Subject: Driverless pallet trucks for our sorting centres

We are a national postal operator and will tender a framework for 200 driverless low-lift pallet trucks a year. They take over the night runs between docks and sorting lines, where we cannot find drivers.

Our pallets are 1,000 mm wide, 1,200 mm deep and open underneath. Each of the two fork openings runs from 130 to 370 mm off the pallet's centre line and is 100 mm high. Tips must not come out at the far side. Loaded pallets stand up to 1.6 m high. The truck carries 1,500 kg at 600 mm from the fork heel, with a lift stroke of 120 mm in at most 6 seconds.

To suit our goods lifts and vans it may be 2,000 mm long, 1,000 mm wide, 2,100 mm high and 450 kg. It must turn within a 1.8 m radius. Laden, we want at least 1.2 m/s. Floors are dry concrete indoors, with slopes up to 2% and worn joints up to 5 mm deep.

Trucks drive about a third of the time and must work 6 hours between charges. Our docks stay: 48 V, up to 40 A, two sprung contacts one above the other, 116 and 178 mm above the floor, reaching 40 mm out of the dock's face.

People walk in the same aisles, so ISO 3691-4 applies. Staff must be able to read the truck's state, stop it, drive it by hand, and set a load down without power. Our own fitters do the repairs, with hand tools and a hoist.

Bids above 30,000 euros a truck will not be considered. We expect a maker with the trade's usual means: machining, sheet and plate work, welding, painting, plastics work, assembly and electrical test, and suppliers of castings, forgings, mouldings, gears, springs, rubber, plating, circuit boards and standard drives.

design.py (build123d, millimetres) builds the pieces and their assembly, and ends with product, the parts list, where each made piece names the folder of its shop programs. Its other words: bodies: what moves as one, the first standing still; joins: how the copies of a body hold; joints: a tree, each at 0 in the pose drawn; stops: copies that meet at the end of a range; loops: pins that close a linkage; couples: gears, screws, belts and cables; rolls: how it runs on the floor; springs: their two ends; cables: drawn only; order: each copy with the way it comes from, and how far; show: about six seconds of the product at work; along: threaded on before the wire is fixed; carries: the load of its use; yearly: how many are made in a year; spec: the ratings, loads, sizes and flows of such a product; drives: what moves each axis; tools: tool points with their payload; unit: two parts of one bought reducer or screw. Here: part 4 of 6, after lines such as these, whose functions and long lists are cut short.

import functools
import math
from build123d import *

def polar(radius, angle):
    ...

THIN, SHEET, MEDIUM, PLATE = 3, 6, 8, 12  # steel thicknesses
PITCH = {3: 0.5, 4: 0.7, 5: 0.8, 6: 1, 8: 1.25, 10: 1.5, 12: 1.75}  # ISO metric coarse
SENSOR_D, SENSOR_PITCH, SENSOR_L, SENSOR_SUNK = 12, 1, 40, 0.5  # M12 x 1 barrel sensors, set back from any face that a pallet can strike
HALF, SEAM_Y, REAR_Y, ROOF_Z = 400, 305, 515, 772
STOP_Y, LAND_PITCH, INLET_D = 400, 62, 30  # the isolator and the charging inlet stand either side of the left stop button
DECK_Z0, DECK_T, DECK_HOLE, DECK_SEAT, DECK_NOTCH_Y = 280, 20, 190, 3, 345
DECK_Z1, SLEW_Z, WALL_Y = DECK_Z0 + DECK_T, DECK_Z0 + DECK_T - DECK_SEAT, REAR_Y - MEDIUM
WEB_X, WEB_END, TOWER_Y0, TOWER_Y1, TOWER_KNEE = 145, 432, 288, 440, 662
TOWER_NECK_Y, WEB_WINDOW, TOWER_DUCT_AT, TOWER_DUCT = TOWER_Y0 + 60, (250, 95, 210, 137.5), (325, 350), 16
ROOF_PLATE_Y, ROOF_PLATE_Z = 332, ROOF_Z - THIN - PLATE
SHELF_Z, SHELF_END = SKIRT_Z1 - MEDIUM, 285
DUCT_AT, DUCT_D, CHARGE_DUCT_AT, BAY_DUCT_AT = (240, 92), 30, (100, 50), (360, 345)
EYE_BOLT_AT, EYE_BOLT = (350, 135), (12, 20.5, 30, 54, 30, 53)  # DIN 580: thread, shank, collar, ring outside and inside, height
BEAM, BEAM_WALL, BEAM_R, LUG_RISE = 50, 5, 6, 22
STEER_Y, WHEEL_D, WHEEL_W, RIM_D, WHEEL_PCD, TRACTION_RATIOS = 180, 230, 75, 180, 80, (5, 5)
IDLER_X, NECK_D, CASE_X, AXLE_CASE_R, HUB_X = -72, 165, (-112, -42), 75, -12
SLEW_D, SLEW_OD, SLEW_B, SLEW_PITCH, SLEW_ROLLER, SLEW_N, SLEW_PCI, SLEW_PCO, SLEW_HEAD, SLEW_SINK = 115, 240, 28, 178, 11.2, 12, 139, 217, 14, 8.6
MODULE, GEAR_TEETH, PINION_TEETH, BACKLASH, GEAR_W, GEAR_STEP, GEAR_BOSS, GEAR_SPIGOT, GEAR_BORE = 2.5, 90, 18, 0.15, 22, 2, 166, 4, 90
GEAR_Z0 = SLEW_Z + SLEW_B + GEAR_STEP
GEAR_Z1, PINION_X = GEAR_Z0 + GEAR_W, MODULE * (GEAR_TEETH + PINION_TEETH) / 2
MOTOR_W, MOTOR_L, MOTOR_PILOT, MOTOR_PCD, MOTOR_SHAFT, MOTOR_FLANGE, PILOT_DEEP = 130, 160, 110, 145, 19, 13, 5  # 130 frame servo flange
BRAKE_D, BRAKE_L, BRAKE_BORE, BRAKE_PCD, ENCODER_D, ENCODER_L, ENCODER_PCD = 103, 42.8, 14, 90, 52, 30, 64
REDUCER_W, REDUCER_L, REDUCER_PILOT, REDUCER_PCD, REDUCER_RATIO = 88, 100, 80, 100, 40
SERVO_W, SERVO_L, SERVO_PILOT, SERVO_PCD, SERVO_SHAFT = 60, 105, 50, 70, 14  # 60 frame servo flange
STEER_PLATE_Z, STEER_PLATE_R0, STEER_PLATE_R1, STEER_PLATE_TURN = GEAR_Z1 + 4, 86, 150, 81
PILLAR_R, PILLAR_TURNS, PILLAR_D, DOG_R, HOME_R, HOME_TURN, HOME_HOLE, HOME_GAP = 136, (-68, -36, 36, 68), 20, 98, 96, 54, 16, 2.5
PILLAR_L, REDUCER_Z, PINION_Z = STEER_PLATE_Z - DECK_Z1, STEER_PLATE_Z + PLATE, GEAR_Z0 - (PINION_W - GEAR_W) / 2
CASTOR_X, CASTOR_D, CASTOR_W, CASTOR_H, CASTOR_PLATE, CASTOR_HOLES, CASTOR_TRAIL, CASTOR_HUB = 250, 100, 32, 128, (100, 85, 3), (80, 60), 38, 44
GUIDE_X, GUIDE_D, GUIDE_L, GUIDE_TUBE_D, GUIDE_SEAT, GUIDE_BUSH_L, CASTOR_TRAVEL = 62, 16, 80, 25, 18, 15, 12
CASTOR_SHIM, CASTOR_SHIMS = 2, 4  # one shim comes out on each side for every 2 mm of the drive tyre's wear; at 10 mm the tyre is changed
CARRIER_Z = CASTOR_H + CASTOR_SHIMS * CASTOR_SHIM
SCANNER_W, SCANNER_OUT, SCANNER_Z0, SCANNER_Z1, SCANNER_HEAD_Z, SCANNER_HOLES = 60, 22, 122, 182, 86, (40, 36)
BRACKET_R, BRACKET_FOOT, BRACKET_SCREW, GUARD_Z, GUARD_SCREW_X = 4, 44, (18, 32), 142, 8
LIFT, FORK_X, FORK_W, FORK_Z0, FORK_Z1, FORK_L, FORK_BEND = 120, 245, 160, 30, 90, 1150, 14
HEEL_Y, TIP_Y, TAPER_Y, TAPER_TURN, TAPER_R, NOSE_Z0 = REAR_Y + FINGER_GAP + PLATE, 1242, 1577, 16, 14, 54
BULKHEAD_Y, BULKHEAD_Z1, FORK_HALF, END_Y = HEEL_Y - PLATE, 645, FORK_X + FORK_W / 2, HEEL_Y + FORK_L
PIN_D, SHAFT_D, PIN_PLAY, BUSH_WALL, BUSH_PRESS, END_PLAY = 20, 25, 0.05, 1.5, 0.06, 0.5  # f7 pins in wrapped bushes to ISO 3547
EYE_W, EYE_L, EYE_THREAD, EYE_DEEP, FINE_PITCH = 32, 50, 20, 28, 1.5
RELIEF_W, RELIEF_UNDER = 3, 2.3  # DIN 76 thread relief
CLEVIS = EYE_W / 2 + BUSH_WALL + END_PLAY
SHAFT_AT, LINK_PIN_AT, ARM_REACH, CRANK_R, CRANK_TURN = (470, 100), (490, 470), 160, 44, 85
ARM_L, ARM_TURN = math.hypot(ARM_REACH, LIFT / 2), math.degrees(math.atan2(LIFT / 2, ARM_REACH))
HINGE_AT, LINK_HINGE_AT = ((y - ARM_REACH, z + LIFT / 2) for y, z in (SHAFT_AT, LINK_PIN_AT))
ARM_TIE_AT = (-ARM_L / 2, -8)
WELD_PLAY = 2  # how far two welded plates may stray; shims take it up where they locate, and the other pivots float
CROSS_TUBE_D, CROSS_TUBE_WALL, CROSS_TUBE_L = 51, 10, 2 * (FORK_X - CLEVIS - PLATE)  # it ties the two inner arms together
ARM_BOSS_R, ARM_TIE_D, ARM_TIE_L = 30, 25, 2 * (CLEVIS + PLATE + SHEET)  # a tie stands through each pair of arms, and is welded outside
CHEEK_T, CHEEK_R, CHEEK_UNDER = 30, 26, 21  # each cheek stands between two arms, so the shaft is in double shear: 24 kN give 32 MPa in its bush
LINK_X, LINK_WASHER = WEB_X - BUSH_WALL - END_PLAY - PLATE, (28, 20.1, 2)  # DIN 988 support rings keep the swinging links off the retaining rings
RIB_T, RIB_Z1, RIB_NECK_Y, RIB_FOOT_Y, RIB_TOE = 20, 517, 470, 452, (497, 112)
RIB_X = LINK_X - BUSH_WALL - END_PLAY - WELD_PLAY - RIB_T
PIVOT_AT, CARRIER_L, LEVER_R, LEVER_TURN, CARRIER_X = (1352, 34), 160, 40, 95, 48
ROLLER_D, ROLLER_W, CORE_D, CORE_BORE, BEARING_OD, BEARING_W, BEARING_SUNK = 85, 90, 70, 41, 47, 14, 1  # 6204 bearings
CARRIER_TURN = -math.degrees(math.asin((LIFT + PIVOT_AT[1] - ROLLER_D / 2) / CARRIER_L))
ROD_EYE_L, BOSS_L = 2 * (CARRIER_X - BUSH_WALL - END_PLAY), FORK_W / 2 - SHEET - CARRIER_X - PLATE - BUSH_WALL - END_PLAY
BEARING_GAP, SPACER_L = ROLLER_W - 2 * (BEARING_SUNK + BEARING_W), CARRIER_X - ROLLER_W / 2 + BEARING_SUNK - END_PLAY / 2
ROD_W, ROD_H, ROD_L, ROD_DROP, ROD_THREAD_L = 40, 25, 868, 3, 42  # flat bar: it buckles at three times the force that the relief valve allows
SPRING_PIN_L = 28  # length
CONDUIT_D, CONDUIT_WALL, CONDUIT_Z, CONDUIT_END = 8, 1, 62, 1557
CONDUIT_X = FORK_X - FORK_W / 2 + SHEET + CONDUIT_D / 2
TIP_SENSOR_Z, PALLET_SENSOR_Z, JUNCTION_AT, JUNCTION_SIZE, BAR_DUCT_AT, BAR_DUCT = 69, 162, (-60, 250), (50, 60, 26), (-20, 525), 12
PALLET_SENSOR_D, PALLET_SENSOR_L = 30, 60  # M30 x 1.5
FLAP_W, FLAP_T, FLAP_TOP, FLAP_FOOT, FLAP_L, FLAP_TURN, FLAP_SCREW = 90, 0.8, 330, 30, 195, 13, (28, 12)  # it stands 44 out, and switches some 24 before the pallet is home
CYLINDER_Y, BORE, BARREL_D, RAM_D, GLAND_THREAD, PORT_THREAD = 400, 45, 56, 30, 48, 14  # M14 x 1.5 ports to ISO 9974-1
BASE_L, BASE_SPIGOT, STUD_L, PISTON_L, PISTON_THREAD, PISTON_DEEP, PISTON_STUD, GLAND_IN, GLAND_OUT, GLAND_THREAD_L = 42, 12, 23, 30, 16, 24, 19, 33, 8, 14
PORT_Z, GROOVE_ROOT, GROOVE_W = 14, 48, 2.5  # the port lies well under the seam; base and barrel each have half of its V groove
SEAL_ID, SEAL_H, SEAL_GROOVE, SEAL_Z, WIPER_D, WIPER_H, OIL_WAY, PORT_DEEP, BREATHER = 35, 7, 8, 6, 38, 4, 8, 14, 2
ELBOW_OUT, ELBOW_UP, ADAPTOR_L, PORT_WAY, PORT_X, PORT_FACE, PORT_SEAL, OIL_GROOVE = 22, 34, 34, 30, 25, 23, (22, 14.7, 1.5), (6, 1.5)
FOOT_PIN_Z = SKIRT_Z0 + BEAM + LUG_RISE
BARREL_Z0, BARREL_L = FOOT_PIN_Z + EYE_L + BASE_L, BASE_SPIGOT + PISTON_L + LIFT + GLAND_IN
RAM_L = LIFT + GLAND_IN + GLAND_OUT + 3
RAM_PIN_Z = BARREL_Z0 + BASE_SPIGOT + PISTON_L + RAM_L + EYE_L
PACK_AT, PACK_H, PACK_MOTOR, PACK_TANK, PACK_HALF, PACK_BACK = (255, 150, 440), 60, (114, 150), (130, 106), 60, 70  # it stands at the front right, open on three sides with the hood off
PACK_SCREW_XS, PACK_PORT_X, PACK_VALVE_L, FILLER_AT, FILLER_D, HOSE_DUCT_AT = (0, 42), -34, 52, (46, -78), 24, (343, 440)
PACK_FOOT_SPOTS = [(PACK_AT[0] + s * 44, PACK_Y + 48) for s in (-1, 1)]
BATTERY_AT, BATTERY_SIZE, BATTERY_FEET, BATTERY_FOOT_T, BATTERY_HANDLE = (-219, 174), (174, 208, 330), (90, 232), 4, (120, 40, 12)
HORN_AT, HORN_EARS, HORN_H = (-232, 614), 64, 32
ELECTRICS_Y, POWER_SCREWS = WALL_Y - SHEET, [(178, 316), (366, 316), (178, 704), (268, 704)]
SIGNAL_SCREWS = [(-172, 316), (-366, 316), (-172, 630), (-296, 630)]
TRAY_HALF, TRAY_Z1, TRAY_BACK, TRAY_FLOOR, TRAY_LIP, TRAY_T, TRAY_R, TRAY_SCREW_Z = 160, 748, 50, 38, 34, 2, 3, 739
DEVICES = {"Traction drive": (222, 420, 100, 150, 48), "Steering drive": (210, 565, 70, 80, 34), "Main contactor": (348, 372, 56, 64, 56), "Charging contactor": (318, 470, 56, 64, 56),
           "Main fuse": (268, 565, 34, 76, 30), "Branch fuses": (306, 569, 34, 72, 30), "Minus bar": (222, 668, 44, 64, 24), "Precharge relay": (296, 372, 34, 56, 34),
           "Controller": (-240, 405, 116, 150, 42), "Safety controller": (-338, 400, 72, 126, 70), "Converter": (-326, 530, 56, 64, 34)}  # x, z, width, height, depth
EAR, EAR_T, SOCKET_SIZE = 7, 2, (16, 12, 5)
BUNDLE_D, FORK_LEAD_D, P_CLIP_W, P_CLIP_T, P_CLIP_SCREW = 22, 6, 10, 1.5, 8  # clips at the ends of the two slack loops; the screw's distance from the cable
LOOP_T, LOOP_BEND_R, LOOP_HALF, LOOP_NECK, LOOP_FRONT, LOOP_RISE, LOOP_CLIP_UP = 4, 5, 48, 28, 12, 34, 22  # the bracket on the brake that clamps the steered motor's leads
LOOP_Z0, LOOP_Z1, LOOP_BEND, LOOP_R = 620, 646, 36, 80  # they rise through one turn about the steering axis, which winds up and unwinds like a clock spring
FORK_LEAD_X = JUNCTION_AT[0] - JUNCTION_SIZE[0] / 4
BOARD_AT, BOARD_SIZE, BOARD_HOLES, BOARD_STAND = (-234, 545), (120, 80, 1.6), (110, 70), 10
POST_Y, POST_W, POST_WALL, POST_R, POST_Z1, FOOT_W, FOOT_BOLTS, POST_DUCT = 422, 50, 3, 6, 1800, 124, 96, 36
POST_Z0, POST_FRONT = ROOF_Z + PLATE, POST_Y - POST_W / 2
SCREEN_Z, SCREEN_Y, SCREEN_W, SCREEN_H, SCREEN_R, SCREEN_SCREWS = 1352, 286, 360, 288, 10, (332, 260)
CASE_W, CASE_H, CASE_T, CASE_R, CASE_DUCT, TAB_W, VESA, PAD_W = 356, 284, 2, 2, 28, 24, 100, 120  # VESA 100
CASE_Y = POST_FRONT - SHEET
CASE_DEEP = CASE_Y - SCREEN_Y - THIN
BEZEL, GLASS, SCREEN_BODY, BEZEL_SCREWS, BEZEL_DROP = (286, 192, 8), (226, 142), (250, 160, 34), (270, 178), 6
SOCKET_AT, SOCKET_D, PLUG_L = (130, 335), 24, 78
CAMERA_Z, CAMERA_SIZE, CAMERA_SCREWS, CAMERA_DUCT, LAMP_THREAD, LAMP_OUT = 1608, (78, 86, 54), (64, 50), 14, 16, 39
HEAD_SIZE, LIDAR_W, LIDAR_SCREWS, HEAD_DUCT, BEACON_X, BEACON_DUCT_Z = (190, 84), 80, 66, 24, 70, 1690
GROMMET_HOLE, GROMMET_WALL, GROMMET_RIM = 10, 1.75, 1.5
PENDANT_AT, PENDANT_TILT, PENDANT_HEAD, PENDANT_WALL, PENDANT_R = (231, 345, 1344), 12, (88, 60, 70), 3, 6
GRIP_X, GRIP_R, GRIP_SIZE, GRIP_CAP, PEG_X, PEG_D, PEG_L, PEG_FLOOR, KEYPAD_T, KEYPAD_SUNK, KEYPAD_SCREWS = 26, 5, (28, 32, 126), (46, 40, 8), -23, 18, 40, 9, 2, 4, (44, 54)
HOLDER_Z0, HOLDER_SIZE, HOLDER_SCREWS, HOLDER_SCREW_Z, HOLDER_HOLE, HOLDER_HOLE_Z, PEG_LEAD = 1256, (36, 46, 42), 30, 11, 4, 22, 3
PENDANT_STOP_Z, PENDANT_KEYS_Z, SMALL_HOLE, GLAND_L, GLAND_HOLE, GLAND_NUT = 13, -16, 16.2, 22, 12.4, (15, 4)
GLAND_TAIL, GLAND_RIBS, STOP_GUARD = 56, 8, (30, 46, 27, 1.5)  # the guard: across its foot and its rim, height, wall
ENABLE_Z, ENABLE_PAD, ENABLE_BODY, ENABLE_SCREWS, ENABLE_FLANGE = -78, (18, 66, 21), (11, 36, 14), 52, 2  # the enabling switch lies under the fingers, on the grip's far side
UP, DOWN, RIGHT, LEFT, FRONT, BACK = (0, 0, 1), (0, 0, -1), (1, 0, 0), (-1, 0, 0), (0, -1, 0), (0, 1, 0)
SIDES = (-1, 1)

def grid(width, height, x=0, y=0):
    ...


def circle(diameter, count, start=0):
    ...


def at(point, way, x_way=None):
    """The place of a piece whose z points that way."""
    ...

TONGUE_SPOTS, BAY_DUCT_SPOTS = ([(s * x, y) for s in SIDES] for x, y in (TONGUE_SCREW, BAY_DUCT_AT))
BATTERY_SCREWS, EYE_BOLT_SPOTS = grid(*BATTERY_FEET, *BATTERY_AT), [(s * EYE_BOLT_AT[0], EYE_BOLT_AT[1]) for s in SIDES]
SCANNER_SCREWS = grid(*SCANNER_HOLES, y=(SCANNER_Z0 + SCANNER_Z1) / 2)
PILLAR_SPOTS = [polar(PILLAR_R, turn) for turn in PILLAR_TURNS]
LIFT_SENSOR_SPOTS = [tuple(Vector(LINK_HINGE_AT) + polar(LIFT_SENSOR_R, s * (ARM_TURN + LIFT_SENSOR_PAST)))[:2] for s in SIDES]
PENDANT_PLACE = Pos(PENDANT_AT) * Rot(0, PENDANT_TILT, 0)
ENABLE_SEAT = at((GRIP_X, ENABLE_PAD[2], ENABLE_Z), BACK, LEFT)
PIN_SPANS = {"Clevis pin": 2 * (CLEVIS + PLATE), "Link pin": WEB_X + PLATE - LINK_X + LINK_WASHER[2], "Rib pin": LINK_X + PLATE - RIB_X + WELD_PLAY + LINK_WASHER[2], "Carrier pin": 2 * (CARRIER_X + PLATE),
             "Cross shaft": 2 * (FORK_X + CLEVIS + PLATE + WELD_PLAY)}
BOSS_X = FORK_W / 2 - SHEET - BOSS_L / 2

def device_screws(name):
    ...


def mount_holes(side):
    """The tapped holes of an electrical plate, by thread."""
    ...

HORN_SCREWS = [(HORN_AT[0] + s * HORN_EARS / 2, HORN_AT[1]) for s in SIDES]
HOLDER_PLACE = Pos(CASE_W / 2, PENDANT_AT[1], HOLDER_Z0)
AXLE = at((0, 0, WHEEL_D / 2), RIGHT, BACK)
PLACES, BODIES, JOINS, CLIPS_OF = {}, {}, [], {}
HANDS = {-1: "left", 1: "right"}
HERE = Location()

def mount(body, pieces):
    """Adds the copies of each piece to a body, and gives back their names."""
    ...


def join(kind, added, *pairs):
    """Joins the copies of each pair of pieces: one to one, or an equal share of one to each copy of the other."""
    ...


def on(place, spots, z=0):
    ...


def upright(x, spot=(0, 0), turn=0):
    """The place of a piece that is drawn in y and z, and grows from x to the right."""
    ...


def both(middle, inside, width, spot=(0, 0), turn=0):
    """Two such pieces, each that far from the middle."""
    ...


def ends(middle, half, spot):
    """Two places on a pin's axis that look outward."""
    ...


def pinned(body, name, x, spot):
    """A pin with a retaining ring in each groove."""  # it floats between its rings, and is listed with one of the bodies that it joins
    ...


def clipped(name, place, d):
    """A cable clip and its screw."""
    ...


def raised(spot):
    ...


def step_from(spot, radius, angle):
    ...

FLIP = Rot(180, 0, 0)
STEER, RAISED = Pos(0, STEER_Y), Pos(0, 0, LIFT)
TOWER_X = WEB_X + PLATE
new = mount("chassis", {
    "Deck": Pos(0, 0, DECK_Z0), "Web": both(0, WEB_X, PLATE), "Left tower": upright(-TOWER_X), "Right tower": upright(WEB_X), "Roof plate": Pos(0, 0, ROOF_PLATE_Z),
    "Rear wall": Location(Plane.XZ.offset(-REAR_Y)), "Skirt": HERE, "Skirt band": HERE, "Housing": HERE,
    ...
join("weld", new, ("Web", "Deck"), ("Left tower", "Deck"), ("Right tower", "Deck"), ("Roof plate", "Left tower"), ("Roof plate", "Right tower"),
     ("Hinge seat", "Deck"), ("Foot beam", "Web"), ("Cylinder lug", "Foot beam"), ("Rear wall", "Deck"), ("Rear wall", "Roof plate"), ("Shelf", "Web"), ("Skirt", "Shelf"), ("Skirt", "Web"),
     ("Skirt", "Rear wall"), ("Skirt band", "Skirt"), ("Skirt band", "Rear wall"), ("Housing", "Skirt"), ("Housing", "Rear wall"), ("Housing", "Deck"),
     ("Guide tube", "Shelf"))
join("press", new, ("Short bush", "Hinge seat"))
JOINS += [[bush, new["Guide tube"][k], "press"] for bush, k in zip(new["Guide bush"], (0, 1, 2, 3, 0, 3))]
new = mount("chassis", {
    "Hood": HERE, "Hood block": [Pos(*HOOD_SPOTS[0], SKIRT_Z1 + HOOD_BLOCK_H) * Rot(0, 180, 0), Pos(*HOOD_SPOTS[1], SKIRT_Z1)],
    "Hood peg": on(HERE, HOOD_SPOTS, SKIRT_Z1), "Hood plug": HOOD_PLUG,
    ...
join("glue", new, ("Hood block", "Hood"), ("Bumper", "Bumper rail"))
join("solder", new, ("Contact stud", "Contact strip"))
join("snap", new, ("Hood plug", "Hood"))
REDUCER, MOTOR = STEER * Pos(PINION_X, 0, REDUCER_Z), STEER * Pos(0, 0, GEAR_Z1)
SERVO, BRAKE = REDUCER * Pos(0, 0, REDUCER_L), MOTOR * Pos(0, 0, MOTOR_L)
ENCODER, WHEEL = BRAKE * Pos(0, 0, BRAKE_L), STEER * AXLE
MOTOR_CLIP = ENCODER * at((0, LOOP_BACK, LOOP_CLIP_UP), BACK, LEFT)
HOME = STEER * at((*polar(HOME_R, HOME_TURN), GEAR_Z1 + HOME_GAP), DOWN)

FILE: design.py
mount("chassis", {
    "Slewing bearing outer ring": STEER * Pos(0, 0, SLEW_Z), "Slewing screw": on(STEER, circle(SLEW_PCO, SLEW_N), SLEW_Z + SLEW_B - SLEW_SINK),
    "Pillar": on(STEER, PILLAR_SPOTS, DECK_Z1), "Steering plate": STEER * Pos(0, 0, STEER_PLATE_Z), "Pillar screw": on(STEER, PILLAR_SPOTS, REDUCER_Z),
    "Steering reducer": REDUCER, "Reducer screw": on(REDUCER, circle(REDUCER_PCD, 4, 45), 10), "Steering stator": SERVO, "Servo screw": on(SERVO, circle(SERVO_PCD, 4, 45), 8),
    "Inductive sensor": [HOME, *[at((WEB_X - END_PLAY, *spot), LEFT) for spot in LIFT_SENSOR_SPOTS]],
    "Sensor nut": [STEER * Pos(*polar(HOME_R, HOME_TURN), REDUCER_Z), *[at((TOWER_X, *spot), RIGHT, BACK) for spot in LIFT_SENSOR_SPOTS]]})
mount("steering", {
    "Slewing bearing inner ring": STEER * Pos(0, 0, SLEW_Z), "Ring gear": STEER * Pos(0, 0, GEAR_Z0), "Gear screw": on(STEER, circle(SLEW_PCI, SLEW_N), GEAR_Z1 - 9),
    "Steering dog": MOTOR * Pos(-DOG_R, 0), "Gearbox housing": STEER, "Traction stator": MOTOR, "Motor screw": on(MOTOR, circle(MOTOR_PCD, 4, 45), MOTOR_FLANGE),
    "Brake": BRAKE, "Brake screw": [ENCODER * Pos(x, y, LOOP_T * (y > 0)) for x, y in circle(BRAKE_PCD, 3, 30)], "Traction encoder": ENCODER, "Encoder screw": on(ENCODER, circle(ENCODER_PCD, 2), 2),
    "Loop bracket": ENCODER, **clipped("Bundle clip", MOTOR_CLIP, BUNDLE_D)})
mount("drive wheel", {"Gearbox output": STEER, "Drive wheel rim": WHEEL, "Drive wheel tyre": WHEEL, "Wheel bolt": on(WHEEL, circle(WHEEL_PCD, 5))})
mount("gearbox idler", {"Gearbox idler": STEER})
mount("traction rotor", {"Traction rotor": MOTOR, "Gearbox input": STEER, "Brake disc": BRAKE, "Encoder disc": ENCODER})
PINION_END, IN_MESH = STEER * at((PINION_X, 0, PINION_Z), DOWN), Rot(0, 0, 180 / PINION_TEETH)
mount("pinion", {"Reducer output": REDUCER * IN_MESH, "Steering pinion": STEER * Pos(PINION_X, 0, PINION_Z) * IN_MESH, "Pinion washer": PINION_END, "Pinion screw": PINION_END * Pos(0, 0, 1.5)})
mount("steering rotor", {"Steering rotor": SERVO, "Reducer sun": REDUCER})

for s, hand in HANDS.items():
    carrier, castor = Pos(s * CASTOR_X, STEER_Y, CARRIER_Z), Pos(s * CASTOR_X, STEER_Y, CASTOR_H) * Rot(0, 0, -90)
    mount(f"{hand} castor", {"Castor carrier": carrier, "Guide screw": on(carrier, [(k * GUIDE_X, 0) for k in SIDES], PLATE), "Guide nut": [carrier * Pos(k * GUIDE_X, 0) * FLIP for k in SIDES],
                             "Castor shim": [castor * Pos(0, 0, k * CASTOR_SHIM) for k in range(CASTOR_SHIMS)], "Castor plate": castor, "Castor bolt": [place * FLIP * Rot(0, 0, 30) for place in on(castor, grid(*CASTOR_HOLES), -CASTOR_PLATE[2])]})
    mount(f"{hand} castor fork", {"Castor fork": castor})
    mount(f"{hand} castor wheel", {"Castor wheel": castor})

# Lift cylinder. Shims under the lower eye turn the port to the right; they are left out
CYLINDER = Pos(0, CYLINDER_Y)
FOOT_PIN, RAM_PIN = (CYLINDER_Y, FOOT_PIN_Z), (CYLINDER_Y, RAM_PIN_Z + LIFT)
PISTON_Z, GLAND_Z = BARREL_Z0 + BASE_SPIGOT + LIFT, BARREL_Z0 + BARREL_L
PORT, PACK_PORT = at((PORT_X + PORT_SEAL[2], CYLINDER_Y, BARREL_Z0 - BASE_L + PORT_Z), RIGHT, UP), Pos(PACK_AT) * at((PACK_PORT_X, PACK_BACK + PORT_SEAL[2], 0), BACK)
new = mount("cylinder", {"Rod eye": upright(0, FOOT_PIN, 90), "Long bush": ends(0, EYE_W / 2, FOOT_PIN), "Cylinder base": CYLINDER * Pos(0, 0, BARREL_Z0 - BASE_L), "Hose elbow": PORT, "Port seal": PORT,
                         "Cylinder barrel": CYLINDER * Pos(0, 0, BARREL_Z0), "Gland": CYLINDER * Pos(0, 0, GLAND_Z), "Wiper": CYLINDER * Pos(0, 0, GLAND_Z + GLAND_OUT - WIPER_H)})
join("weld", new, ("Cylinder barrel", "Cylinder base"))
join("press", new, ("Long bush", "Rod eye"), ("Wiper", "Gland"))
new = mount("ram", {"Piston": CYLINDER * Pos(0, 0, PISTON_Z), "Piston seal": CYLINDER * Pos(0, 0, PISTON_Z + SEAL_Z + SEAL_GROOVE) * FLIP, "Ram": CYLINDER * Pos(0, 0, PISTON_Z + PISTON_L),
                    "Rod eye": upright(0, RAM_PIN, -90), "Long bush": ends(0, EYE_W / 2, RAM_PIN)})
join("press", new, ("Long bush", "Rod eye"))
join("snap", new, ("Piston seal", "Piston"))

# The fork frame is one weldment: MAG fillets of 4 to 8 mm
SHAFT, LINK_PIN, PIVOT = raised(SHAFT_AT), raised(LINK_PIN_AT), raised(PIVOT_AT)
JUNCTION = at((JUNCTION_AT[0], BULKHEAD_Y, JUNCTION_AT[1] + LIFT), FRONT, RIGHT)
new = mount("fork frame", {
    "Bulkhead": RAISED * Location(Plane.XZ.offset(-HEEL_Y)), "Rib": both(0, RIB_X, RIB_T, (0, LIFT)), "Cheek": both(0, FORK_X - CHEEK_T / 2, CHEEK_T, (0, LIFT)),
    "Heel bar": RAISED * Location(Plane.XZ.offset(-BULKHEAD_Y)), "Ram beam": upright(-RIB_X, (CYLINDER_Y, RAM_PIN[1] + LUG_RISE + BEAM / 2)), "Cylinder lug": both(0, CLEVIS, PLATE, RAM_PIN, 180),
    "Fork channel": on(RAISED, [(s * FORK_X, HEEL_Y) for s in SIDES]), **{f"{hand.title()} tip side": on(RAISED, [(s * FORK_X, 0) for s in SIDES]) for hand in HANDS.values()},
    "Tip top": on(RAISED, [(s * FORK_X, 0) for s in SIDES], FORK_Z1 - SHEET), "Tip nose": [RAISED * at((s * FORK_X, END_Y, 0), FRONT, RIGHT) for s in SIDES],
    "Pivot boss": [place for s in SIDES for place in both(s * FORK_X, FORK_W / 2 - SHEET - BOSS_L, BOSS_L, PIVOT)],
    "Conduit": [RAISED * at((s * CONDUIT_X, HEEL_Y, CONDUIT_Z), BACK) for s in SIDES],
    "Tip sensor": [RAISED * at((s * FORK_X, END_Y - SENSOR_SUNK, TIP_SENSOR_Z), BACK) for s in SIDES], "Pallet sensor": RAISED * at((0, HEEL_Y - SENSOR_SUNK, PALLET_SENSOR_Z), BACK),
    "Sensor nut": [RAISED * at((s * FORK_X, END_Y - SHEET, TIP_SENSOR_Z), FRONT, RIGHT) for s in SIDES], "Pallet sensor nut": RAISED * at((0, BULKHEAD_Y, PALLET_SENSOR_Z), FRONT, RIGHT),
    "Shaft bush": both(0, FORK_X - CHEEK_T / 2, CHEEK_T, SHAFT), "Shaft shims": ends(-FORK_X, CHEEK_T / 2, SHAFT),  # the right cheek floats
    "Fork pin": [at((s * FORK_X, *PIVOT), (s, 0, 0), UP) for s in SIDES], "Spring pin": [Pos(s * (FORK_X + BOSS_X), *PIVOT) * Pos(0, 0, SPRING_PIN_L / 2) * Rot(0, 0, 90) for s in SIDES],
    "Pallet flap": RAISED * Pos(0, HEEL_Y, FLAP_TOP), "Flap screw": [RAISED * at((s * FLAP_SCREW[0], HEEL_Y + FLAP_T, FLAP_TOP - FLAP_SCREW[1]), BACK) for s in SIDES],
    "Junction box": JUNCTION, "Junction screw": on(JUNCTION, [(0, s * (JUNCTION_SIZE[1] / 2 + EAR)) for s in SIDES], EAR_T)})
join("weld", new, ("Heel bar", "Bulkhead"), ("Rib", "Heel bar"), ("Cheek", "Heel bar"), ("Rib", "Bulkhead"),
     ("Ram beam", "Rib"), ("Cylinder lug", "Ram beam"), ("Fork channel", "Bulkhead"), ("Tip top", "Fork channel"), ("Tip nose", "Tip top"),
     ("Conduit", "Fork channel"), *[(f"{hand.title()} tip side", other) for hand in HANDS.values() for other in ("Tip top", "Fork channel")])
JOINS += [[f"Pivot boss-{2 * k + j + 1}", f"{hand.title()} tip side-{k + 1}", "weld"] for k in range(2) for j, hand in enumerate(HANDS.values())]
JOINS += [[pin, boss, "press"] for pin, boss in zip(new["Spring pin"], new["Pivot boss"][::3])]
join("press", new, ("Shaft bush", "Cheek"))
pinned("fork frame", "Clevis pin", 0, RAM_PIN)
for s in SIDES:
    pinned("fork frame", "Rib pin", s * (RIB_X - WELD_PLAY + PIN_SPANS["Rib pin"] / 2), LINK_PIN)
    mount("fork frame", {"Link washer": at((s * (LINK_X + PLATE), *LINK_PIN), (s, 0, 0))})

# Lift arms, links, rods, roller carriers and rollers
CRANK_PIN = step_from(SHAFT, CRANK_R, 180 + CRANK_TURN + ARM_TURN)
ROD_PIN, ROLLER_AT = step_from(PIVOT, LEVER_R, LEVER_TURN + CARRIER_TURN), step_from(PIVOT, CARRIER_L, CARRIER_TURN)
ROD_REACH = math.sqrt(math.dist(CRANK_PIN, ROD_PIN) ** 2 - ROD_DROP ** 2)
ROD_TURN = math.degrees(math.atan2(ROD_PIN[1] - CRANK_PIN[1], ROD_PIN[0] - CRANK_PIN[0]) - math.atan2(ROD_DROP, ROD_REACH))
new = mount("lift arms", {"Cross tube": upright(-CROSS_TUBE_L / 2, SHAFT), "Lift arm": [place for s in SIDES for place in both(s * FORK_X, CLEVIS, PLATE, SHAFT, ARM_TURN)],
                          "Arm tie": [upright(s * FORK_X - ARM_TIE_L / 2, SHAFT, ARM_TURN) * Pos(ARM_TIE_AT) for s in SIDES]})
join("weld", new, ("Lift arm", "Arm tie"))
JOINS += [[arm, "Cross tube-1", "weld"] for arm in new["Lift arm"][1:3]]
pinned("lift arms", "Cross shaft", 0, SHAFT)
for s, hand in HANDS.items():
    x = s * FORK_X
    pinned("lift arms", "Clevis pin", x, CRANK_PIN)
    new = mount(f"{hand} link", {"Upper link": both(0, LINK_X, PLATE, LINK_HINGE_AT, ARM_TURN)[s > 0],
                                 "Short bush": [at((s * (LINK_X + PLATE), *LINK_HINGE_AT), (s, 0, 0)), at((s * LINK_X, *LINK_PIN), (-s, 0, 0))]})
    join("press", new, ("Short bush", "Upper link"))
    eye = upright(x, CRANK_PIN, ROD_TURN)
    new = mount(f"{hand} rod", {"Rod eye": eye, "Rod nut": eye * Pos(EYE_L, 0) * Rot(0, 90, 0), "Push rod": eye * Pos(ROD_REACH - ROD_L, 0) * Rot(0, 90, 0),
                                "Rod sleeve": upright(x - ROD_EYE_L / 2, ROD_PIN), "Long bush": ends(x, EYE_W / 2, CRANK_PIN) + ends(x, ROD_EYE_L / 2, ROD_PIN)})
    join("weld", new, ("Rod sleeve", "Push rod"))
    JOINS += [[bush, seat, "press"] for bush, seat in zip(new["Long bush"], 2 * new["Rod eye"] + 2 * new["Rod sleeve"])]
    new = mount(f"{hand} roller carrier", {"Carrier plate": both(x, CARRIER_X, PLATE, PIVOT, CARRIER_TURN), "Carrier tube": upright(x - CARRIER_X, PIVOT), "Long bush": ends(x, CARRIER_X + PLATE, PIVOT),
                                           "Bearing inner ring": both(x, BEARING_GAP / 2, BEARING_W, ROLLER_AT), "Bearing sleeve": upright(x - BEARING_GAP / 2, ROLLER_AT),
                                           "Roller spacer": both(x, BEARING_GAP / 2 + BEARING_W, SPACER_L, ROLLER_AT)})
    join("weld", new, ("Carrier plate", "Carrier tube"))
    join("press", new, ("Long bush", "Carrier plate"))
    for spot in (ROD_PIN, ROLLER_AT):
        pinned(f"{hand} roller carrier", "Carrier pin", x, spot)
    roller = upright(x - ROLLER_W / 2, ROLLER_AT)
    new = mount(f"{hand} roller", {"Roller core": roller, "Roller tread": roller, "Bearing outer ring": both(x, BEARING_GAP / 2, BEARING_W, ROLLER_AT)})
    join("press", new, ("Bearing outer ring", "Roller core"))


def on_plate(x, z, out=0):
    """A place on the power plate or the signal plate, at the back of the right and the left bay."""
    return at((x, ELECTRICS_Y - out, z), FRONT, RIGHT)


# Power pack, battery and electrics
TOWER_CLIP, LEAD_CLIP = at((WEB_X + PLATE / 2, TOWER_Y0, LOOP_Z1), FRONT, DOWN), at((FORK_LEAD_X, DECK_NOTCH_Y, DECK_Z0 + DECK_T / 2), BACK, LEFT)
mount("chassis", clipped("Bundle clip", TOWER_CLIP, BUNDLE_D))
mount("chassis", clipped("Lead clip", LEAD_CLIP, FORK_LEAD_D))
mount("chassis", {
    "Power pack": Pos(PACK_AT), "Pack bracket": HERE, "Hose adaptor": PACK_PORT, "Port seal": PACK_PORT, "Hose grommet": upright(WEB_X, HOSE_DUCT_AT),
    "Pack screw": [Pos(PACK_AT) * at((x, PACK_BACK + MEDIUM, 0), BACK) for x in PACK_SCREW_XS] + on(HERE, PACK_FOOT_SPOTS, DECK_Z1 + MEDIUM),
    "Battery": Pos(*BATTERY_AT, DECK_Z1), "Battery screw": on(HERE, BATTERY_SCREWS, DECK_Z1 + BATTERY_FOOT_T),
    "Signal plate": Location(Plane.XZ.offset(-WALL_Y)), "Power plate": Location(Plane.XZ.offset(-WALL_Y)), "Plate screw": [on_plate(*spot) for spot in SIGNAL_SCREWS + POWER_SCREWS],
    "Cable tray": HERE, "Tray screw": [at((s * (WEB_X + PLATE / 2), TOWER_NECK_Y - TRAY_T, TRAY_SCREW_Z), FRONT) for s in SIDES], "Tower grommet": upright(-TOWER_X, TOWER_DUCT_AT),
    "Tray edging": [at((s * TRAY_HALF, TOWER_NECK_Y - TRAY_T - TRAY_R - TRAY_FLOOR / 2, TRAY_Z1 - TRAY_BACK), (s, 0, 0), (0, s, 0)) for s in SIDES],
    **{name: on_plate(*sizes[:2]) for name, sizes in DEVICES.items()}, "Device screw": [on_plate(*spot, EAR_T) for name in DEVICES for spot in device_screws(name)],
    "Standoff": [on_plate(*spot) for spot in mount_holes(-1)[3]], "IO board": on_plate(*BOARD_AT, BOARD_STAND), "Board screw": [on_plate(*spot, BOARD_STAND + BOARD_SIZE[2]) for spot in mount_holes(-1)[3]],
    "Horn": on_plate(*HORN_AT), "Horn screw": [on_plate(*spot, EAR_T) for spot in HORN_SCREWS],
    "Deck grommet": on(HERE, [*BAY_DUCT_SPOTS, CHARGE_DUCT_AT], DECK_Z0), "Shelf grommet": on(HERE, [(s * DUCT_AT[0], DUCT_AT[1]) for s in SIDES], SHELF_Z)})
join("glue", {}, ("Tray edging", "Cable tray"))

# Post, screen and pendant
POST = Pos(0, POST_Y)
CASE, CAMERA = (at((0, CASE_Y, z), FRONT, RIGHT) for z in (SCREEN_Z, CAMERA_Z))
SCREEN = CASE * Pos(0, -BEZEL_DROP, CASE_DEEP + THIN)
SOCKET = at((*SOCKET_AT, SCREEN_Z - CASE_H / 2), DOWN)
FACE = PENDANT_PLACE * at((PENDANT_HEAD[0] / 2 - KEYPAD_SUNK, 0, 0), RIGHT, BACK)
PENDANT_STOP, ENABLE = FACE * Pos(0, PENDANT_STOP_Z, KEYPAD_T + STOP_GUARD[3]), PENDANT_PLACE * ENABLE_SEAT
PENDANT_GLAND = PENDANT_PLACE * at((GRIP_X, 0, -PENDANT_HEAD[2] / 2 - GRIP_SIZE[2] - GRIP_CAP[2]), DOWN)
HOLDER_SPOTS = [HOLDER_PLACE * at((0, s * HOLDER_SCREWS / 2, HOLDER_SCREW_Z), LEFT) for s in SIDES]
new = mount("chassis", {
    "Post foot": POST * Pos(0, 0, ROOF_Z), "Post": POST * Pos(0, 0, POST_Z0), "Post head": POST * Pos(0, 0, POST_Z1), "Screen pad": CASE * Pos(0, 0, -SHEET), "Camera pad": CAMERA * Pos(0, 0, -SHEET),
    "Post washer": on(POST, grid(FOOT_BOLTS, FOOT_BOLTS), POST_Z0), "Post bolt": on(POST, grid(FOOT_BOLTS, FOOT_BOLTS), POST_Z0 + 2),
    "Screen case": CASE, "Case screw": on(CASE, grid(VESA, VESA), CASE_T), "Screen front": CASE * Pos(0, 0, CASE_DEEP), "Front screw": on(CASE, grid(*SCREEN_SCREWS), CASE_DEEP + THIN),
    "Corner tab": [place * Rot(0, 0, turn) for place, turn in zip(on(CASE, grid(*SCREEN_SCREWS), CASE_DEEP - SHEET), (180, 270, 90, 0))],
    "Touch screen": SCREEN, "Screen glass": SCREEN, "Screen screw": [place * FLIP for place in on(SCREEN, grid(*BEZEL_SCREWS), -THIN)],
    "Pendant socket": SOCKET, "Socket nut": SOCKET * Pos(0, 0, -CASE_T) * FLIP, "Pendant plug": SOCKET,
    "Pendant holder": HOLDER_PLACE, "Holder insert": HOLDER_SPOTS, "Holder screw": [place * Pos(0, 0, CASE_T) for place in HOLDER_SPOTS],
    "Pendant shell": PENDANT_PLACE, "Pendant face": FACE, "Keypad": FACE * Pos(0, PENDANT_KEYS_Z, KEYPAD_T), "Cable gland": PENDANT_GLAND, "Enabling switch": ENABLE, "Enabling button": ENABLE,
    "Pendant screw": on(FACE, grid(*KEYPAD_SCREWS), KEYPAD_T) + on(ENABLE, [(0, s * ENABLE_SCREWS / 2) for s in SIDES], ENABLE_FLANGE),
    "Gland nut": PENDANT_GLAND * Pos(0, 0, -PENDANT_WALL) * FLIP,
    "Pendant stop button": PENDANT_STOP, "Pendant stop head": PENDANT_STOP, "Stop guard": FACE * Pos(0, PENDANT_STOP_Z, KEYPAD_T), "Pendant stop contacts": FACE * Pos(0, PENDANT_STOP_Z),
    "Depth camera": CAMERA, "Camera window": CAMERA, "Camera screw": [place * FLIP for place in on(CAMERA, grid(*CAMERA_SCREWS), -SHEET)],
    "Camera lamp": at((0, CASE_Y - LAMP_OUT, CAMERA_Z - CAMERA_SIZE[1] / 2), DOWN),
    "Lidar": POST * Pos(0, 0, POST_Z1 + MEDIUM), "Lidar window": POST * Pos(0, 0, POST_Z1 + MEDIUM), "Lidar screw": [place * FLIP for place in on(POST, grid(LIDAR_SCREWS, LIDAR_SCREWS), POST_Z1)],
    "Post grommet": [POST * at((s * (POST_W / 2 - POST_WALL), 0, BEACON_DUCT_Z), (s, 0, 0)) for s in SIDES],
    "Foot grommet": POST * Pos(0, 0, ROOF_PLATE_Z), "Case grommet": CASE * Pos(0, 0, -SHEET - POST_WALL), "Beacon": POST * at((BEACON_X, 0, POST_Z1), DOWN), "Aerial": POST * at((-BEACON_X, 0, POST_Z1), DOWN)})
join("weld", new, ("Post", "Post foot"), ("Post head", "Post"), ("Screen pad", "Post"), ("Camera pad", "Post"), ("Corner tab", "Screen case"))
join("press", new, ("Holder insert", "Pendant holder"))
join("glue", new, ("Keypad", "Pendant face"))
join("rests", new, ("Pendant shell", "Pendant holder"))

# What each piece is

S235, S355, ALLOY_STEEL, GALVANISED = "mild steel S235", "structural steel S355", "alloy steel 42CrMo4", "galvanised steel DX51D"
GREY, BLACK, ZINC = "#38393b paint", "#1b1c1f paint", "zinc steel"
SCREWS = {  # all that go into steel, and the threads of the cylinder, are set with medium thread lock, which is not listed
    "Control screw": "ISO7380 M5x12", "Rail screw": "ISO7380 M5x8", "Block screw": "ISO7380 M6x20", "Strip screw": "ISO10642 M4x12", "Terminal screw": "ISO4762 M6x16", "Tray screw": "ISO7380 M5x12",
    "Scanner screw": "ISO4762 M4x8", "Bracket screw": "ISO4762 M6x10", "Guard screw": "ISO7380 M3x8", "Slewing screw": "ISO4762 M8x35", "Gear screw": "ISO4762 M8x55", "Steering dog": "ISO4762 M10x20",
    "Wheel bolt": "ISO4017 M10x25", "Motor screw": "ISO4762 M8x25", "Brake screw": "ISO4762 M5x55", "Encoder screw": "ISO4762 M3x8", "Pillar screw": "ISO4762 M8x80", "Reducer screw": "ISO4762 M6x20",
    "Servo screw": "ISO4762 M5x16", "Pinion screw": "ISO4762 M6x16", "Castor bolt": "ISO4017 M8x20", "Flap screw": "ISO7380 M4x8", "Junction screw": "ISO4762 M4x8", "Pack screw": "ISO4762 M8x20",
    "Battery screw": "ISO4762 M8x20", "Plate screw": "ISO4762 M6x12", "Device screw": "ISO4762 M4x6", "Board screw": "ISO4762 M3x6", "Horn screw": "ISO4762 M4x6", "Post bolt": "ISO4017 M10x30",
    "Case screw": "ISO4762 M4x8", "Front screw": "ISO7380 M5x10", "Screen screw": "ISO4762 M4x8", "Holder screw": "ISO4762 M4x10", "Pendant screw": "TAPPING 2.9x9.5", "Camera screw": "ISO4762 M4x12",
    "Lidar screw": "ISO4762 M5x16", "Clip screw": "ISO7380 M5x8", "Tongue screw": "ISO4762 M8x16"}
STANDARD = {"Holder insert": "INSERT M4x8", "Sensor nut": "ISO4035 M12x1", "Rod nut": "ISO4035 M20x1.5", "Post washer": "ISO7089 M10",
            "Guide nut": "ISO4035 M12", "Bearing outer ring": "BEARING 6204", "Bearing inner ring": "BEARING 6204"}
MADE = {  # 42CrMo4 is bought quenched and tempered
    (S355, GREY): ["Deck", "Web", "Left tower", "Right tower", "Roof plate", "Shelf", "Hinge seat", "Foot beam", "Cylinder lug", "Bulkhead", "Rib", "Cheek", "Ram beam", "Fork channel", "Left tip side",
                   "Right tip side", "Tip top", "Tip nose", "Pivot boss", "Cross tube", "Lift arm", "Upper link", "Push rod", "Rod sleeve", "Carrier plate", "Carrier tube", "Cylinder base", "Cylinder barrel",
                   "Guide tube", "Heel bar", "Arm tie"],
    (S235, GREY): ["Control bracket", "Rear wall", "Skirt", "Skirt band", "Housing", "Conduit", "Control plate"],
    (S235, BLACK): ["Post foot", "Post", "Post head", "Screen pad", "Camera pad", "Screen case", "Corner tab", "Screen front"],
    (S235, ZINC): ["Steering plate", "Pillar", "Castor carrier", "Scanner bracket", "Bearing sleeve", "Roller spacer", "Pack bracket", "Loop bracket"],
    ("steel C45", "blackened steel"): ["Rod eye", "Ring gear"], (ALLOY_STEEL, "blackened steel"): ["Steering pinion"], ("steel C45", "chrome"): ["Ram"],
    (ALLOY_STEEL, "ground steel"): [*PIN_SPANS, "Fork pin"], ("phosphor bronze", "bronze"): ["Gland"], ("cast iron", "steel"): ["Piston"], (GALVANISED, ZINC): ["Castor shim"],
    ("spring steel", "blackened steel"): ["Castor spring"], ("stainless spring steel 301", "stainless steel"): ["Pallet flap"], ("stainless steel 304", "stainless steel"): ["Scanner guard"],
    ("aluminium 5052-H32", "aluminium"): ["Bumper rail", "Power plate", "Signal plate", "Cable tray"], ("copper", "copper"): ["Contact strip"], ("brass C360", "brass"): ["Contact stud"], ("PA6 V0", "#22b573 plastic"): ["Charging block"],
    ("ABS", "#c8c9c6 paint"): ["Hood"], ("ABS", "black plastic"): ["Hood block", "Pendant face"], ("PA12", "#d8342c paint"): ["Pendant shell", "Pendant holder"], ("FR4", "green"): ["IO board"]}


def thread(male, d, start, end, pitch=None):
    return {"male": male, "d": d, "pitch": pitch or PITCH[d], "from": list(start), "to": list(end)}


def tapped(d, places, deep, pitch=None):
    """Threads that run from each place toward its -z."""
    return [thread(False, d, place.position, (place * Pos(0, 0, -deep)).position, pitch) for place in places]


def stud(d, start, end, pitch=None):
    return [thread(True, d, (0, 0, start), (0, 0, end), pitch)]


def unit(name, parts):
    """The parts of one bought unit: material, finish, grams and threads of each."""
    return {piece: {"bought": name, "material": material, "finish": finish, "grams": grams, **({"threads": threads} if threads else {})} for piece, (material, finish, grams, *threads) in parts.items()}


def panel_unit(name, size, pitch, parts):
    (operator, front), (contacts, back), *head = parts.items()
    return unit(name, {operator: (*front, *stud(size, -12, 0, pitch)), contacts: (*back, *tapped(size, [HERE], 11, pitch)), **dict(head)})


GROMMETS = {"Post grommet": (GROMMET_HOLE, POST_WALL, 0.5), "Deck grommet": (DUCT_D, DECK_T, 5), "Shelf grommet": (DUCT_D, MEDIUM, 2.5), "Tower grommet": (TOWER_DUCT, PLATE, 2),
            "Hose grommet": (DUCT_D, PLATE, 3.3), "Foot grommet": (POST_DUCT, POST_Z0 - ROOF_PLATE_Z, 7), "Case grommet": (CASE_DUCT, POST_WALL + SHEET + CASE_T, 3)}  # hole, wall, grams
STEEL, ALLOY, PLASTIC, BUSH = ("steel", "steel"), ("aluminium", "aluminium"), ("pa6", "black plastic"), ("mild steel strip with sintered bronze and PTFE lining", "tin-plated steel")
DARK, RED, CHROME = ("aluminium", "black paint"), ("pa6", "#e2372b plastic"), ("zinc", "chrome")
PIECES = {name: {"folder": name.lower().replace(" ", "_"), "material": material, "finish": finish} for (material, finish), names in MADE.items() for name in names}
PIECES |= {name: {"bought": size} for name, size in (SCREWS | STANDARD).items()}
for name, threads in {"Rod eye": tapped(EYE_THREAD, [at((EYE_L, 0, 0), RIGHT)], EYE_DEEP - 3, FINE_PITCH), "Push rod": stud(EYE_THREAD, 0, ROD_THREAD_L - 2, FINE_PITCH),
                      "Bulkhead": tapped(PALLET_SENSOR_D, [Pos(0, PALLET_SENSOR_Z, PLATE)], PLATE, FINE_PITCH),
                      "Cylinder base": stud(EYE_THREAD, -STUD_L, -RELIEF_W, FINE_PITCH), "Cylinder barrel": tapped(GLAND_THREAD, [Pos(0, 0, BARREL_L)], GLAND_THREAD_L + 2, FINE_PITCH),
                      "Gland": stud(GLAND_THREAD, -GLAND_THREAD_L, -RELIEF_W, FINE_PITCH), "Piston": tapped(PISTON_THREAD, [Pos(0, 0, PISTON_L)], PISTON_STUD + 2, FINE_PITCH),
                      "Ram": stud(PISTON_THREAD, -PISTON_STUD, -RELIEF_W, FINE_PITCH) + stud(EYE_THREAD, RAM_L + RELIEF_W, RAM_L + STUD_L, FINE_PITCH)}.items():
    PIECES[name]["threads"] = threads
PIECES["Pallet flap"]["flexible"] = True
for name in ("Control screw", "Block screw", "Strip screw", "Front screw"):
    PIECES[name]["finish"] = "stainless steel"

for name, parts in {
    "bolted crossed roller bearing 115 x 240 x 28, plain holes, sealed, static 135 kN": {"Slewing bearing outer ring": ("bearing steel", "ground steel", 3970), "Slewing bearing inner ring": ("bearing steel", "ground steel", 2830)},
    "helical and bevel wheel gearbox 25:1, 350 N m, wheel load 1000 kg": {
        "Gearbox housing": ("cast iron", "dark grey paint", 12000, *tapped(8, on(HERE, circle(SLEW_PCI, SLEW_N), SLEW_Z), 16)), "Gearbox input": (*STEEL, 450), "Gearbox idler": (*STEEL, 1900),
        "Gearbox output": (*STEEL, 3400, *tapped(10, on(AXLE, circle(WHEEL_PCD, 5), HUB_X), 18))},
    "drive wheel 230 x 75, polyurethane on cast iron, 1000 kg": {"Drive wheel rim": ("cast iron", "dark grey paint", 4300), "Drive wheel tyre": ("polyurethane", "#b5451f plastic", 1400)},
    "servo motor 130 frame, 48 V 1500 W, 4.8 N m, peak 14 N m, 3000 rpm": {"Traction stator": (*DARK, 5600, *tapped(5, on(HERE, circle(BRAKE_PCD, 3, 30), MOTOR_L), 15)), "Traction rotor": (*STEEL, 2900)},
    "spring-applied brake 12 N m, 24 V 25 W, bore 14, with hand release, and a varistor for a quick drop": {"Brake": ("steel", "zinc steel", 1450, *tapped(3, on(HERE, circle(ENCODER_PCD, 2), BRAKE_L), 8)), "Brake disc": (*STEEL, 145)},
    "hollow shaft safety encoder, bore 10, 17 bit with sine and cosine tracks, 5 V": {"Traction encoder": (*ALLOY, 110), "Encoder disc": (*STEEL, 30)},
    "planetary reducer 40:1, 88 frame, 110 N m": {"Steering reducer": (*ALLOY, 1900, *tapped(5, on(HERE, circle(SERVO_PCD, 4, 45), REDUCER_L), 12)),
                                                  "Reducer output": (*STEEL, 900, *tapped(6, [at((0, 0, PINION_Z + 0.5 - REDUCER_Z), DOWN)], 19)), "Reducer sun": (*STEEL, 150)},
    "servo motor 60 frame with absolute safety encoder, 48 V 200 W, 0.64 N m, peak 1.9 N m, 3000 rpm": {"Steering stator": (*DARK, 750), "Steering rotor": (*STEEL, 300)},
    "large or penny washer M6, 25 x 1.5, zinc steel": {"Pinion washer": ("steel", ZINC, 5.4)},
    "inductive sensor M12 x 1, 24 V, PNP, 4 mm range": {"Inductive sensor": ("brass", "nickel", 30, *stud(SENSOR_D, -SENSOR_L, 0, SENSOR_PITCH))},
    "photoelectric sensor M12 x 1, 24 V, PNP, 300 mm range": {"Tip sensor": ("brass", "nickel", 30, *stud(SENSOR_D, -SENSOR_L, 0, SENSOR_PITCH))},
    "inductive sensor M30 x 1.5, 24 V, PNP, 20 mm range on all metals": {"Pallet sensor": ("brass", "nickel", 130, *stud(PALLET_SENSOR_D, -PALLET_SENSOR_L, 0, FINE_PITCH)),
                                                                         "Pallet sensor nut": ("brass", "nickel", 17, *tapped(PALLET_SENSOR_D, [Pos(0, 0, 5)], 5, FINE_PITCH))},
    "load roller 85 x 90, polyurethane 92 Shore A cast on a steel core, seats for two 6204 bearings, 750 kg": {"Roller core": (*STEEL, 1690), "Roller tread": ("polyurethane", "#b5451f plastic", 200)},
    "slotted spring pin ISO 8752 5 x 28, heavy duty, 17.54 kN": {"Spring pin": ("spring steel", "oiled spring steel", 2.567)},
    "support ring DIN 988 20 x 28 x 2, hardened": {"Link washer": ("spring steel", "blackened spring steel", 4.7)},
    "shim rings DIN 988 20 x 28, stacked to suit, 3.5 nominal": {"Hinge shims": (*STEEL, 8.2)}, "shim rings DIN 988 25 x 35, stacked to suit, 2.5 nominal": {"Shaft shims": (*STEEL, 9.1)},
    "eye bolt DIN580 M12, 340 kg, steel C15E, zinc-plated": {"Eye bolt": ("forged steel C15E", ZINC, 163, *stud(12, -EYE_BOLT[1], 0))},
    "locating pin 8 x 14 with a lead-in and an M6 stud": {"Hood peg": ("steel", ZINC, 7, *stud(6, -MEDIUM, 0))},
    "rubber plug with a grip, for a 60 mm hole in a 4 mm wall": {"Hood plug": ("rubber EPDM", "black rubber", 18)},
    "swivel castor with a 100 mm polyurethane wheel, 128 high, 150 kg": {"Castor plate": (ZINC, ZINC, 295), "Castor fork": (ZINC, ZINC, 304), "Castor wheel": ("polyurethane", "grey", 198)},
    "shoulder screw 16 x 80, M12, ISO 7379, 12.9": {"Guide screw": ("alloy steel 12.9", "blackened steel", 171, *stud(12, -18, -2))},
    "piston cup seal 35 x 45 x 7, polyurethane, 400 bar": {"Piston seal": ("TPU", "blue", 4.2)},
    "rod wiper 30 x 38 x 4, polyurethane in a steel case": {"Wiper": ("TPU", "blue", 5)},
    "adjustable hydraulic elbow M14 x 1.5 with hose nut, 315 bar": {"Hose elbow": ("steel", ZINC, 90, *stud(PORT_THREAD, 2 - PORT_DEEP, 0, FINE_PITCH))},
    "straight hydraulic adaptor M14 x 1.5 with hose nut, 315 bar": {"Hose adaptor": ("steel", ZINC, 65, *stud(PORT_THREAD, 2 - PORT_DEEP, 0, FINE_PITCH))},
    "steel sealing washer with a nitrile lip for M14, 400 bar": {"Port seal": ("steel", ZINC, 1.8)},
    "plain composite bush, bore 16, 18 outside, 15 long": {"Guide bush": (*BUSH, 6)},
    "tinned copper cable lug for 16 mm2 and an M6 stud": {"Ring terminal": ("copper", "tin", 5)},
    "headed compression limiter for M6, 12 long, for a 9 mm hole": {"Block sleeve": ("stainless steel", "stainless steel", 3.4)},
    "conical spring washer DIN 6796 for M6, 14 x 1.5": {"Terminal washer": ("spring steel", ZINC, 1.4)},
    "nylon cable clamp for 22 mm, M5": {"Bundle clip": (*PLASTIC, 1.9)}, "nylon cable clamp for 6 mm, M5": {"Lead clip": (*PLASTIC, 0.8)},
    "flanged composite bush 20 x 23 x 16.5, flange 30": {"Long bush": (*BUSH, 15.8)}, "flanged composite bush 20 x 23 x 11.5, flange 30": {"Short bush": (*BUSH, 12)},
    "plain composite bush, bore 25, 28 outside, 30 long": {"Shaft bush": (*BUSH, 28)},
    "two-turn spiral retaining ring for a 20 mm shaft, groove 19 x 1.3": {"Pin circlip": ("spring steel", "blackened spring steel", 1.2)},
    "two-turn spiral retaining ring for a 25 mm shaft, groove 23.9 x 1.3": {"Shaft circlip": ("spring steel", "blackened spring steel", 1.6)},
    "hydraulic power pack 48 V 800 W, 2.4 l/min, relief valve set and sealed at 120 bar, with tank, filler with dipstick, contactor, check valve, "
    "24 V lowering valve with manual release, and pressure-compensated lowering flow regulator 2.4 l/min": {
        "Power pack": (*DARK, 11000, *tapped(8, [at((x, PACK_BACK, 0), BACK) for x in PACK_SCREW_XS], 15), *tapped(PORT_THREAD, [at((PACK_PORT_X, PACK_BACK, 0), BACK)], PORT_DEEP, FINE_PITCH))},
    "lithium iron phosphate battery 48 V 40 Ah, with BMS protection, thermistors, a 150 A fuse behind its keyed power plug, a fused charging port and a handle": {"Battery": ("steel", "blue paint", 21000)},
    "charging inlet 58 V 30 A with a pilot pin and a cap, for a 30 mm hole": {"Charging inlet": (*PLASTIC, 45, *stud(INLET_D, -24, 0, FINE_PITCH)), "Inlet nut": (*PLASTIC, 3, *tapped(INLET_D, [Pos(0, 0, 6)], 6, FINE_PITCH))},
    "servo drive 48 V, 40 A, peak 120 A, 24 V logic supply, CANopen, safe torque off, encoder output": {"Traction drive": (*ALLOY, 1100)},
    "servo drive 48 V, 10 A, peak 20 A, 24 V logic supply, CANopen, safe torque off, encoder output": {"Steering drive": (*ALLOY, 300)},
    "DC contactor 48 V 150 A, 24 V coil, auxiliary contact": {"Main contactor": (*PLASTIC, 430)}, "DC contactor 48 V 80 A, 24 V coil, auxiliary contact": {"Charging contactor": (*PLASTIC, 400)},
    "precharge relay 58 V with a 47 ohm 25 W resistor, 24 V coil": {"Precharge relay": (*PLASTIC, 90)}, "covered busbar 150 A with six studs": {"Minus bar": (*PLASTIC, 120)},
    "fuse block 58 V with a 125 A main fuse, a 50 A and a 10 A branch fuse": {"Main fuse": (*PLASTIC, 145)}, "fuse block 58 V with a 40 A and a 20 A fuse": {"Branch fuses": (*PLASTIC, 90)},
    "navigation controller 24 V 15 W, with inertial sensor, radio and Ethernet switch": {"Controller": (*DARK, 1000)},
    "programmable safety controller 24 V 6 W, PL e, 32 inputs, 12 outputs of 2 A with 40 V clamps, one relay output, safely limited speed and safe direction for two axes, Ethernet": {"Safety controller": ("pa6", "yellow plastic", 520)},
    "DC converter 48 V to 24 V, 200 W, remote on": {"Converter": (*ALLOY, 280)},
    "sensor junction box 24 V, 4 ports": {"Junction box": (*PLASTIC, 90)}, "horn 24 V 3 W": {"Horn": (*PLASTIC, 70)},
    "brass board standoff M3, 10 high": {"Standoff": ("brass", "brass", 2, *stud(3, -5, 0), *tapped(3, [Pos(0, 0, BOARD_STAND)], 7))},
    "safety laser scanner 24 V 4 W, 270 degrees, 8 switched field sets": {"Safety scanner": (*DARK, 260, *tapped(4, [at((x, SCANNER_W / 2, z), BACK) for x, z in SCANNER_SCREWS], 8),
                                                                      *tapped(3, [at((s * GUARD_SCREW_X, -SCANNER_W / 2, GUARD_Z), FRONT) for s in SIDES], 8)), "Scanner window": ("pc", "black plastic", 40)},
    "pressure-sensitive safety edge 38 x 30, 6 mm switching travel, 24 V, cut and curved to length": {"Bumper": ("rubber EPDM", "#2a2a2a rubber", 1100)},
    "touch screen 10.1 inch, 24 V 8 W": {"Touch screen": ("abs", "#24252a plastic", 900, *tapped(4, [place * FLIP for place in on(HERE, grid(*BEZEL_SCREWS))], 6.5)), "Screen glass": ("glass", "#0b0f16 plastic", 100)},
    "round metal panel socket 24 mm, 16 pins, 5 A": {"Pendant socket": (*CHROME, 35, *stud(SOCKET_D, -12, 0, 1), *stud(SOCKET_D - 2, 5, 16, 1)), "Socket nut": (*CHROME, 7, *tapped(SOCKET_D, [Pos(0, 0, 4)], 4, 1))},
    "round metal cable plug 24 mm, 16 contacts, 5 A": {"Pendant plug": (*CHROME, 70, *tapped(SOCKET_D - 2, [Pos(0, 0, 16)], 11, 1))},
    "lock nut for an M12 x 1.5 gland, 15 across flats": {"Gland nut": ("brass", "nickel", 2.5, *tapped(12, [Pos(0, 0, GLAND_NUT[1])], GLAND_NUT[1], FINE_PITCH))},
    **{f"open grommet for a {hole} mm hole in a {wall} mm wall": {name: ("rubber EPDM", "black rubber", grams)} for name, (hole, wall, grams) in GROMMETS.items()},
    "self-adhesive edge strip for 2 mm sheet, cut to 120 mm": {"Tray edging": ("rubber EPDM", "black rubber", 1.4)},
    "strain relief M12 x 1.5 with a spiral bend guard, for cables of 3 to 5 mm": {"Cable gland": (*PLASTIC, 7, *stud(12, -8, 0, FINE_PITCH))},
    "half guard for a 30 mm mushroom button": {"Stop guard": (*RED, 4)},
    "three-position enabling switch to IEC 60947-5-8, two channels, 24 V 1 A, with rubber boot": {"Enabling switch": (*PLASTIC, 12), "Enabling button": ("silicone", "black rubber", 3)},
    "membrane keypad, 6 keys, self-adhesive": {"Keypad": ("pet", "dark grey plastic", 2)},
    "depth camera with lamp, 24 V 8 W": {"Depth camera": ("aluminium", "#b9bcc2 paint", 450, *tapped(4, [place * FLIP for place in on(HERE, grid(*CAMERA_SCREWS))], 9)),
                                         "Camera window": ("glass", "#0b0f16 plastic", 8), "Camera lamp": ("pc", "#f2e2cf plastic", 40)},
    "navigation lidar 24 V 8 W, 360 degrees, 30 m": {"Lidar": (*DARK, 480, *tapped(5, [place * FLIP for place in on(HERE, grid(LIDAR_SCREWS, LIDAR_SCREWS))], 11)), "Lidar window": ("pc", "black plastic", 90)},
    "LED beacon 24 V 3 W, M8 stud": {"Beacon": ("pc", "#f0a020 plastic", 110, *stud(8, -MEDIUM, 0))}, "aerial 2.4 and 5 GHz, M8 stud": {"Aerial": (*PLASTIC, 35, *stud(8, -MEDIUM, 0))},
}.items():
    PIECES |= unit(name, parts)
PIECES |= panel_unit("emergency stop mushroom button 40 mm for a 22 mm hole, latching, 2 NC", 22, 1.5, {"Stop button": (*CHROME, 14), "Stop contacts": (*PLASTIC, 32), "Stop button head": (*RED, 14)})
PIECES |= panel_unit("emergency stop mushroom button 30 mm for a 16 mm hole, latching, 2 NC", 16, 1, {"Pendant stop button": (*PLASTIC, 5), "Pendant stop contacts": (*PLASTIC, 8), "Pendant stop head": (*RED, 6)})
PIECES |= panel_unit("key switch for a 22 mm hole, off and on, 24 V 3 A", 22, 1.5, {"Key switch": (*CHROME, 45), "Key contacts": (*PLASTIC, 20)})
PIECES |= panel_unit("lit push button with a wire guard for a 22 mm hole, 24 V, 1 NO", 22, 1.5, {"Start button": (*CHROME, 25), "Start contacts": (*PLASTIC, 25)})
PIECES |= panel_unit("battery isolator switch 58 V 150 A, lockable, for a 22 mm hole", 22, 1.5, {"Isolator knob": (*RED, 25), "Isolator": (*PLASTIC, 170)})
for name in ("Pin circlip", "Shaft circlip"):
    PIECES[name]["flexible"] = True

# Cables and the hose but for the pendant's. The fixed runs are tied in bundles and end in plugs; ties and plugs are left out

BEND = 3.4  # a cable's least bend, in diameters
HOSE_D, HOSE_BEND = 13, 60  # DN6 hose to SAE 100R17, 210 bar, whose least bend radius is 50 inside; the radius of its middle line
PLUS, MINUS, POWER, SIGNAL = "red rubber", "black rubber", "orange rubber", "grey rubber"
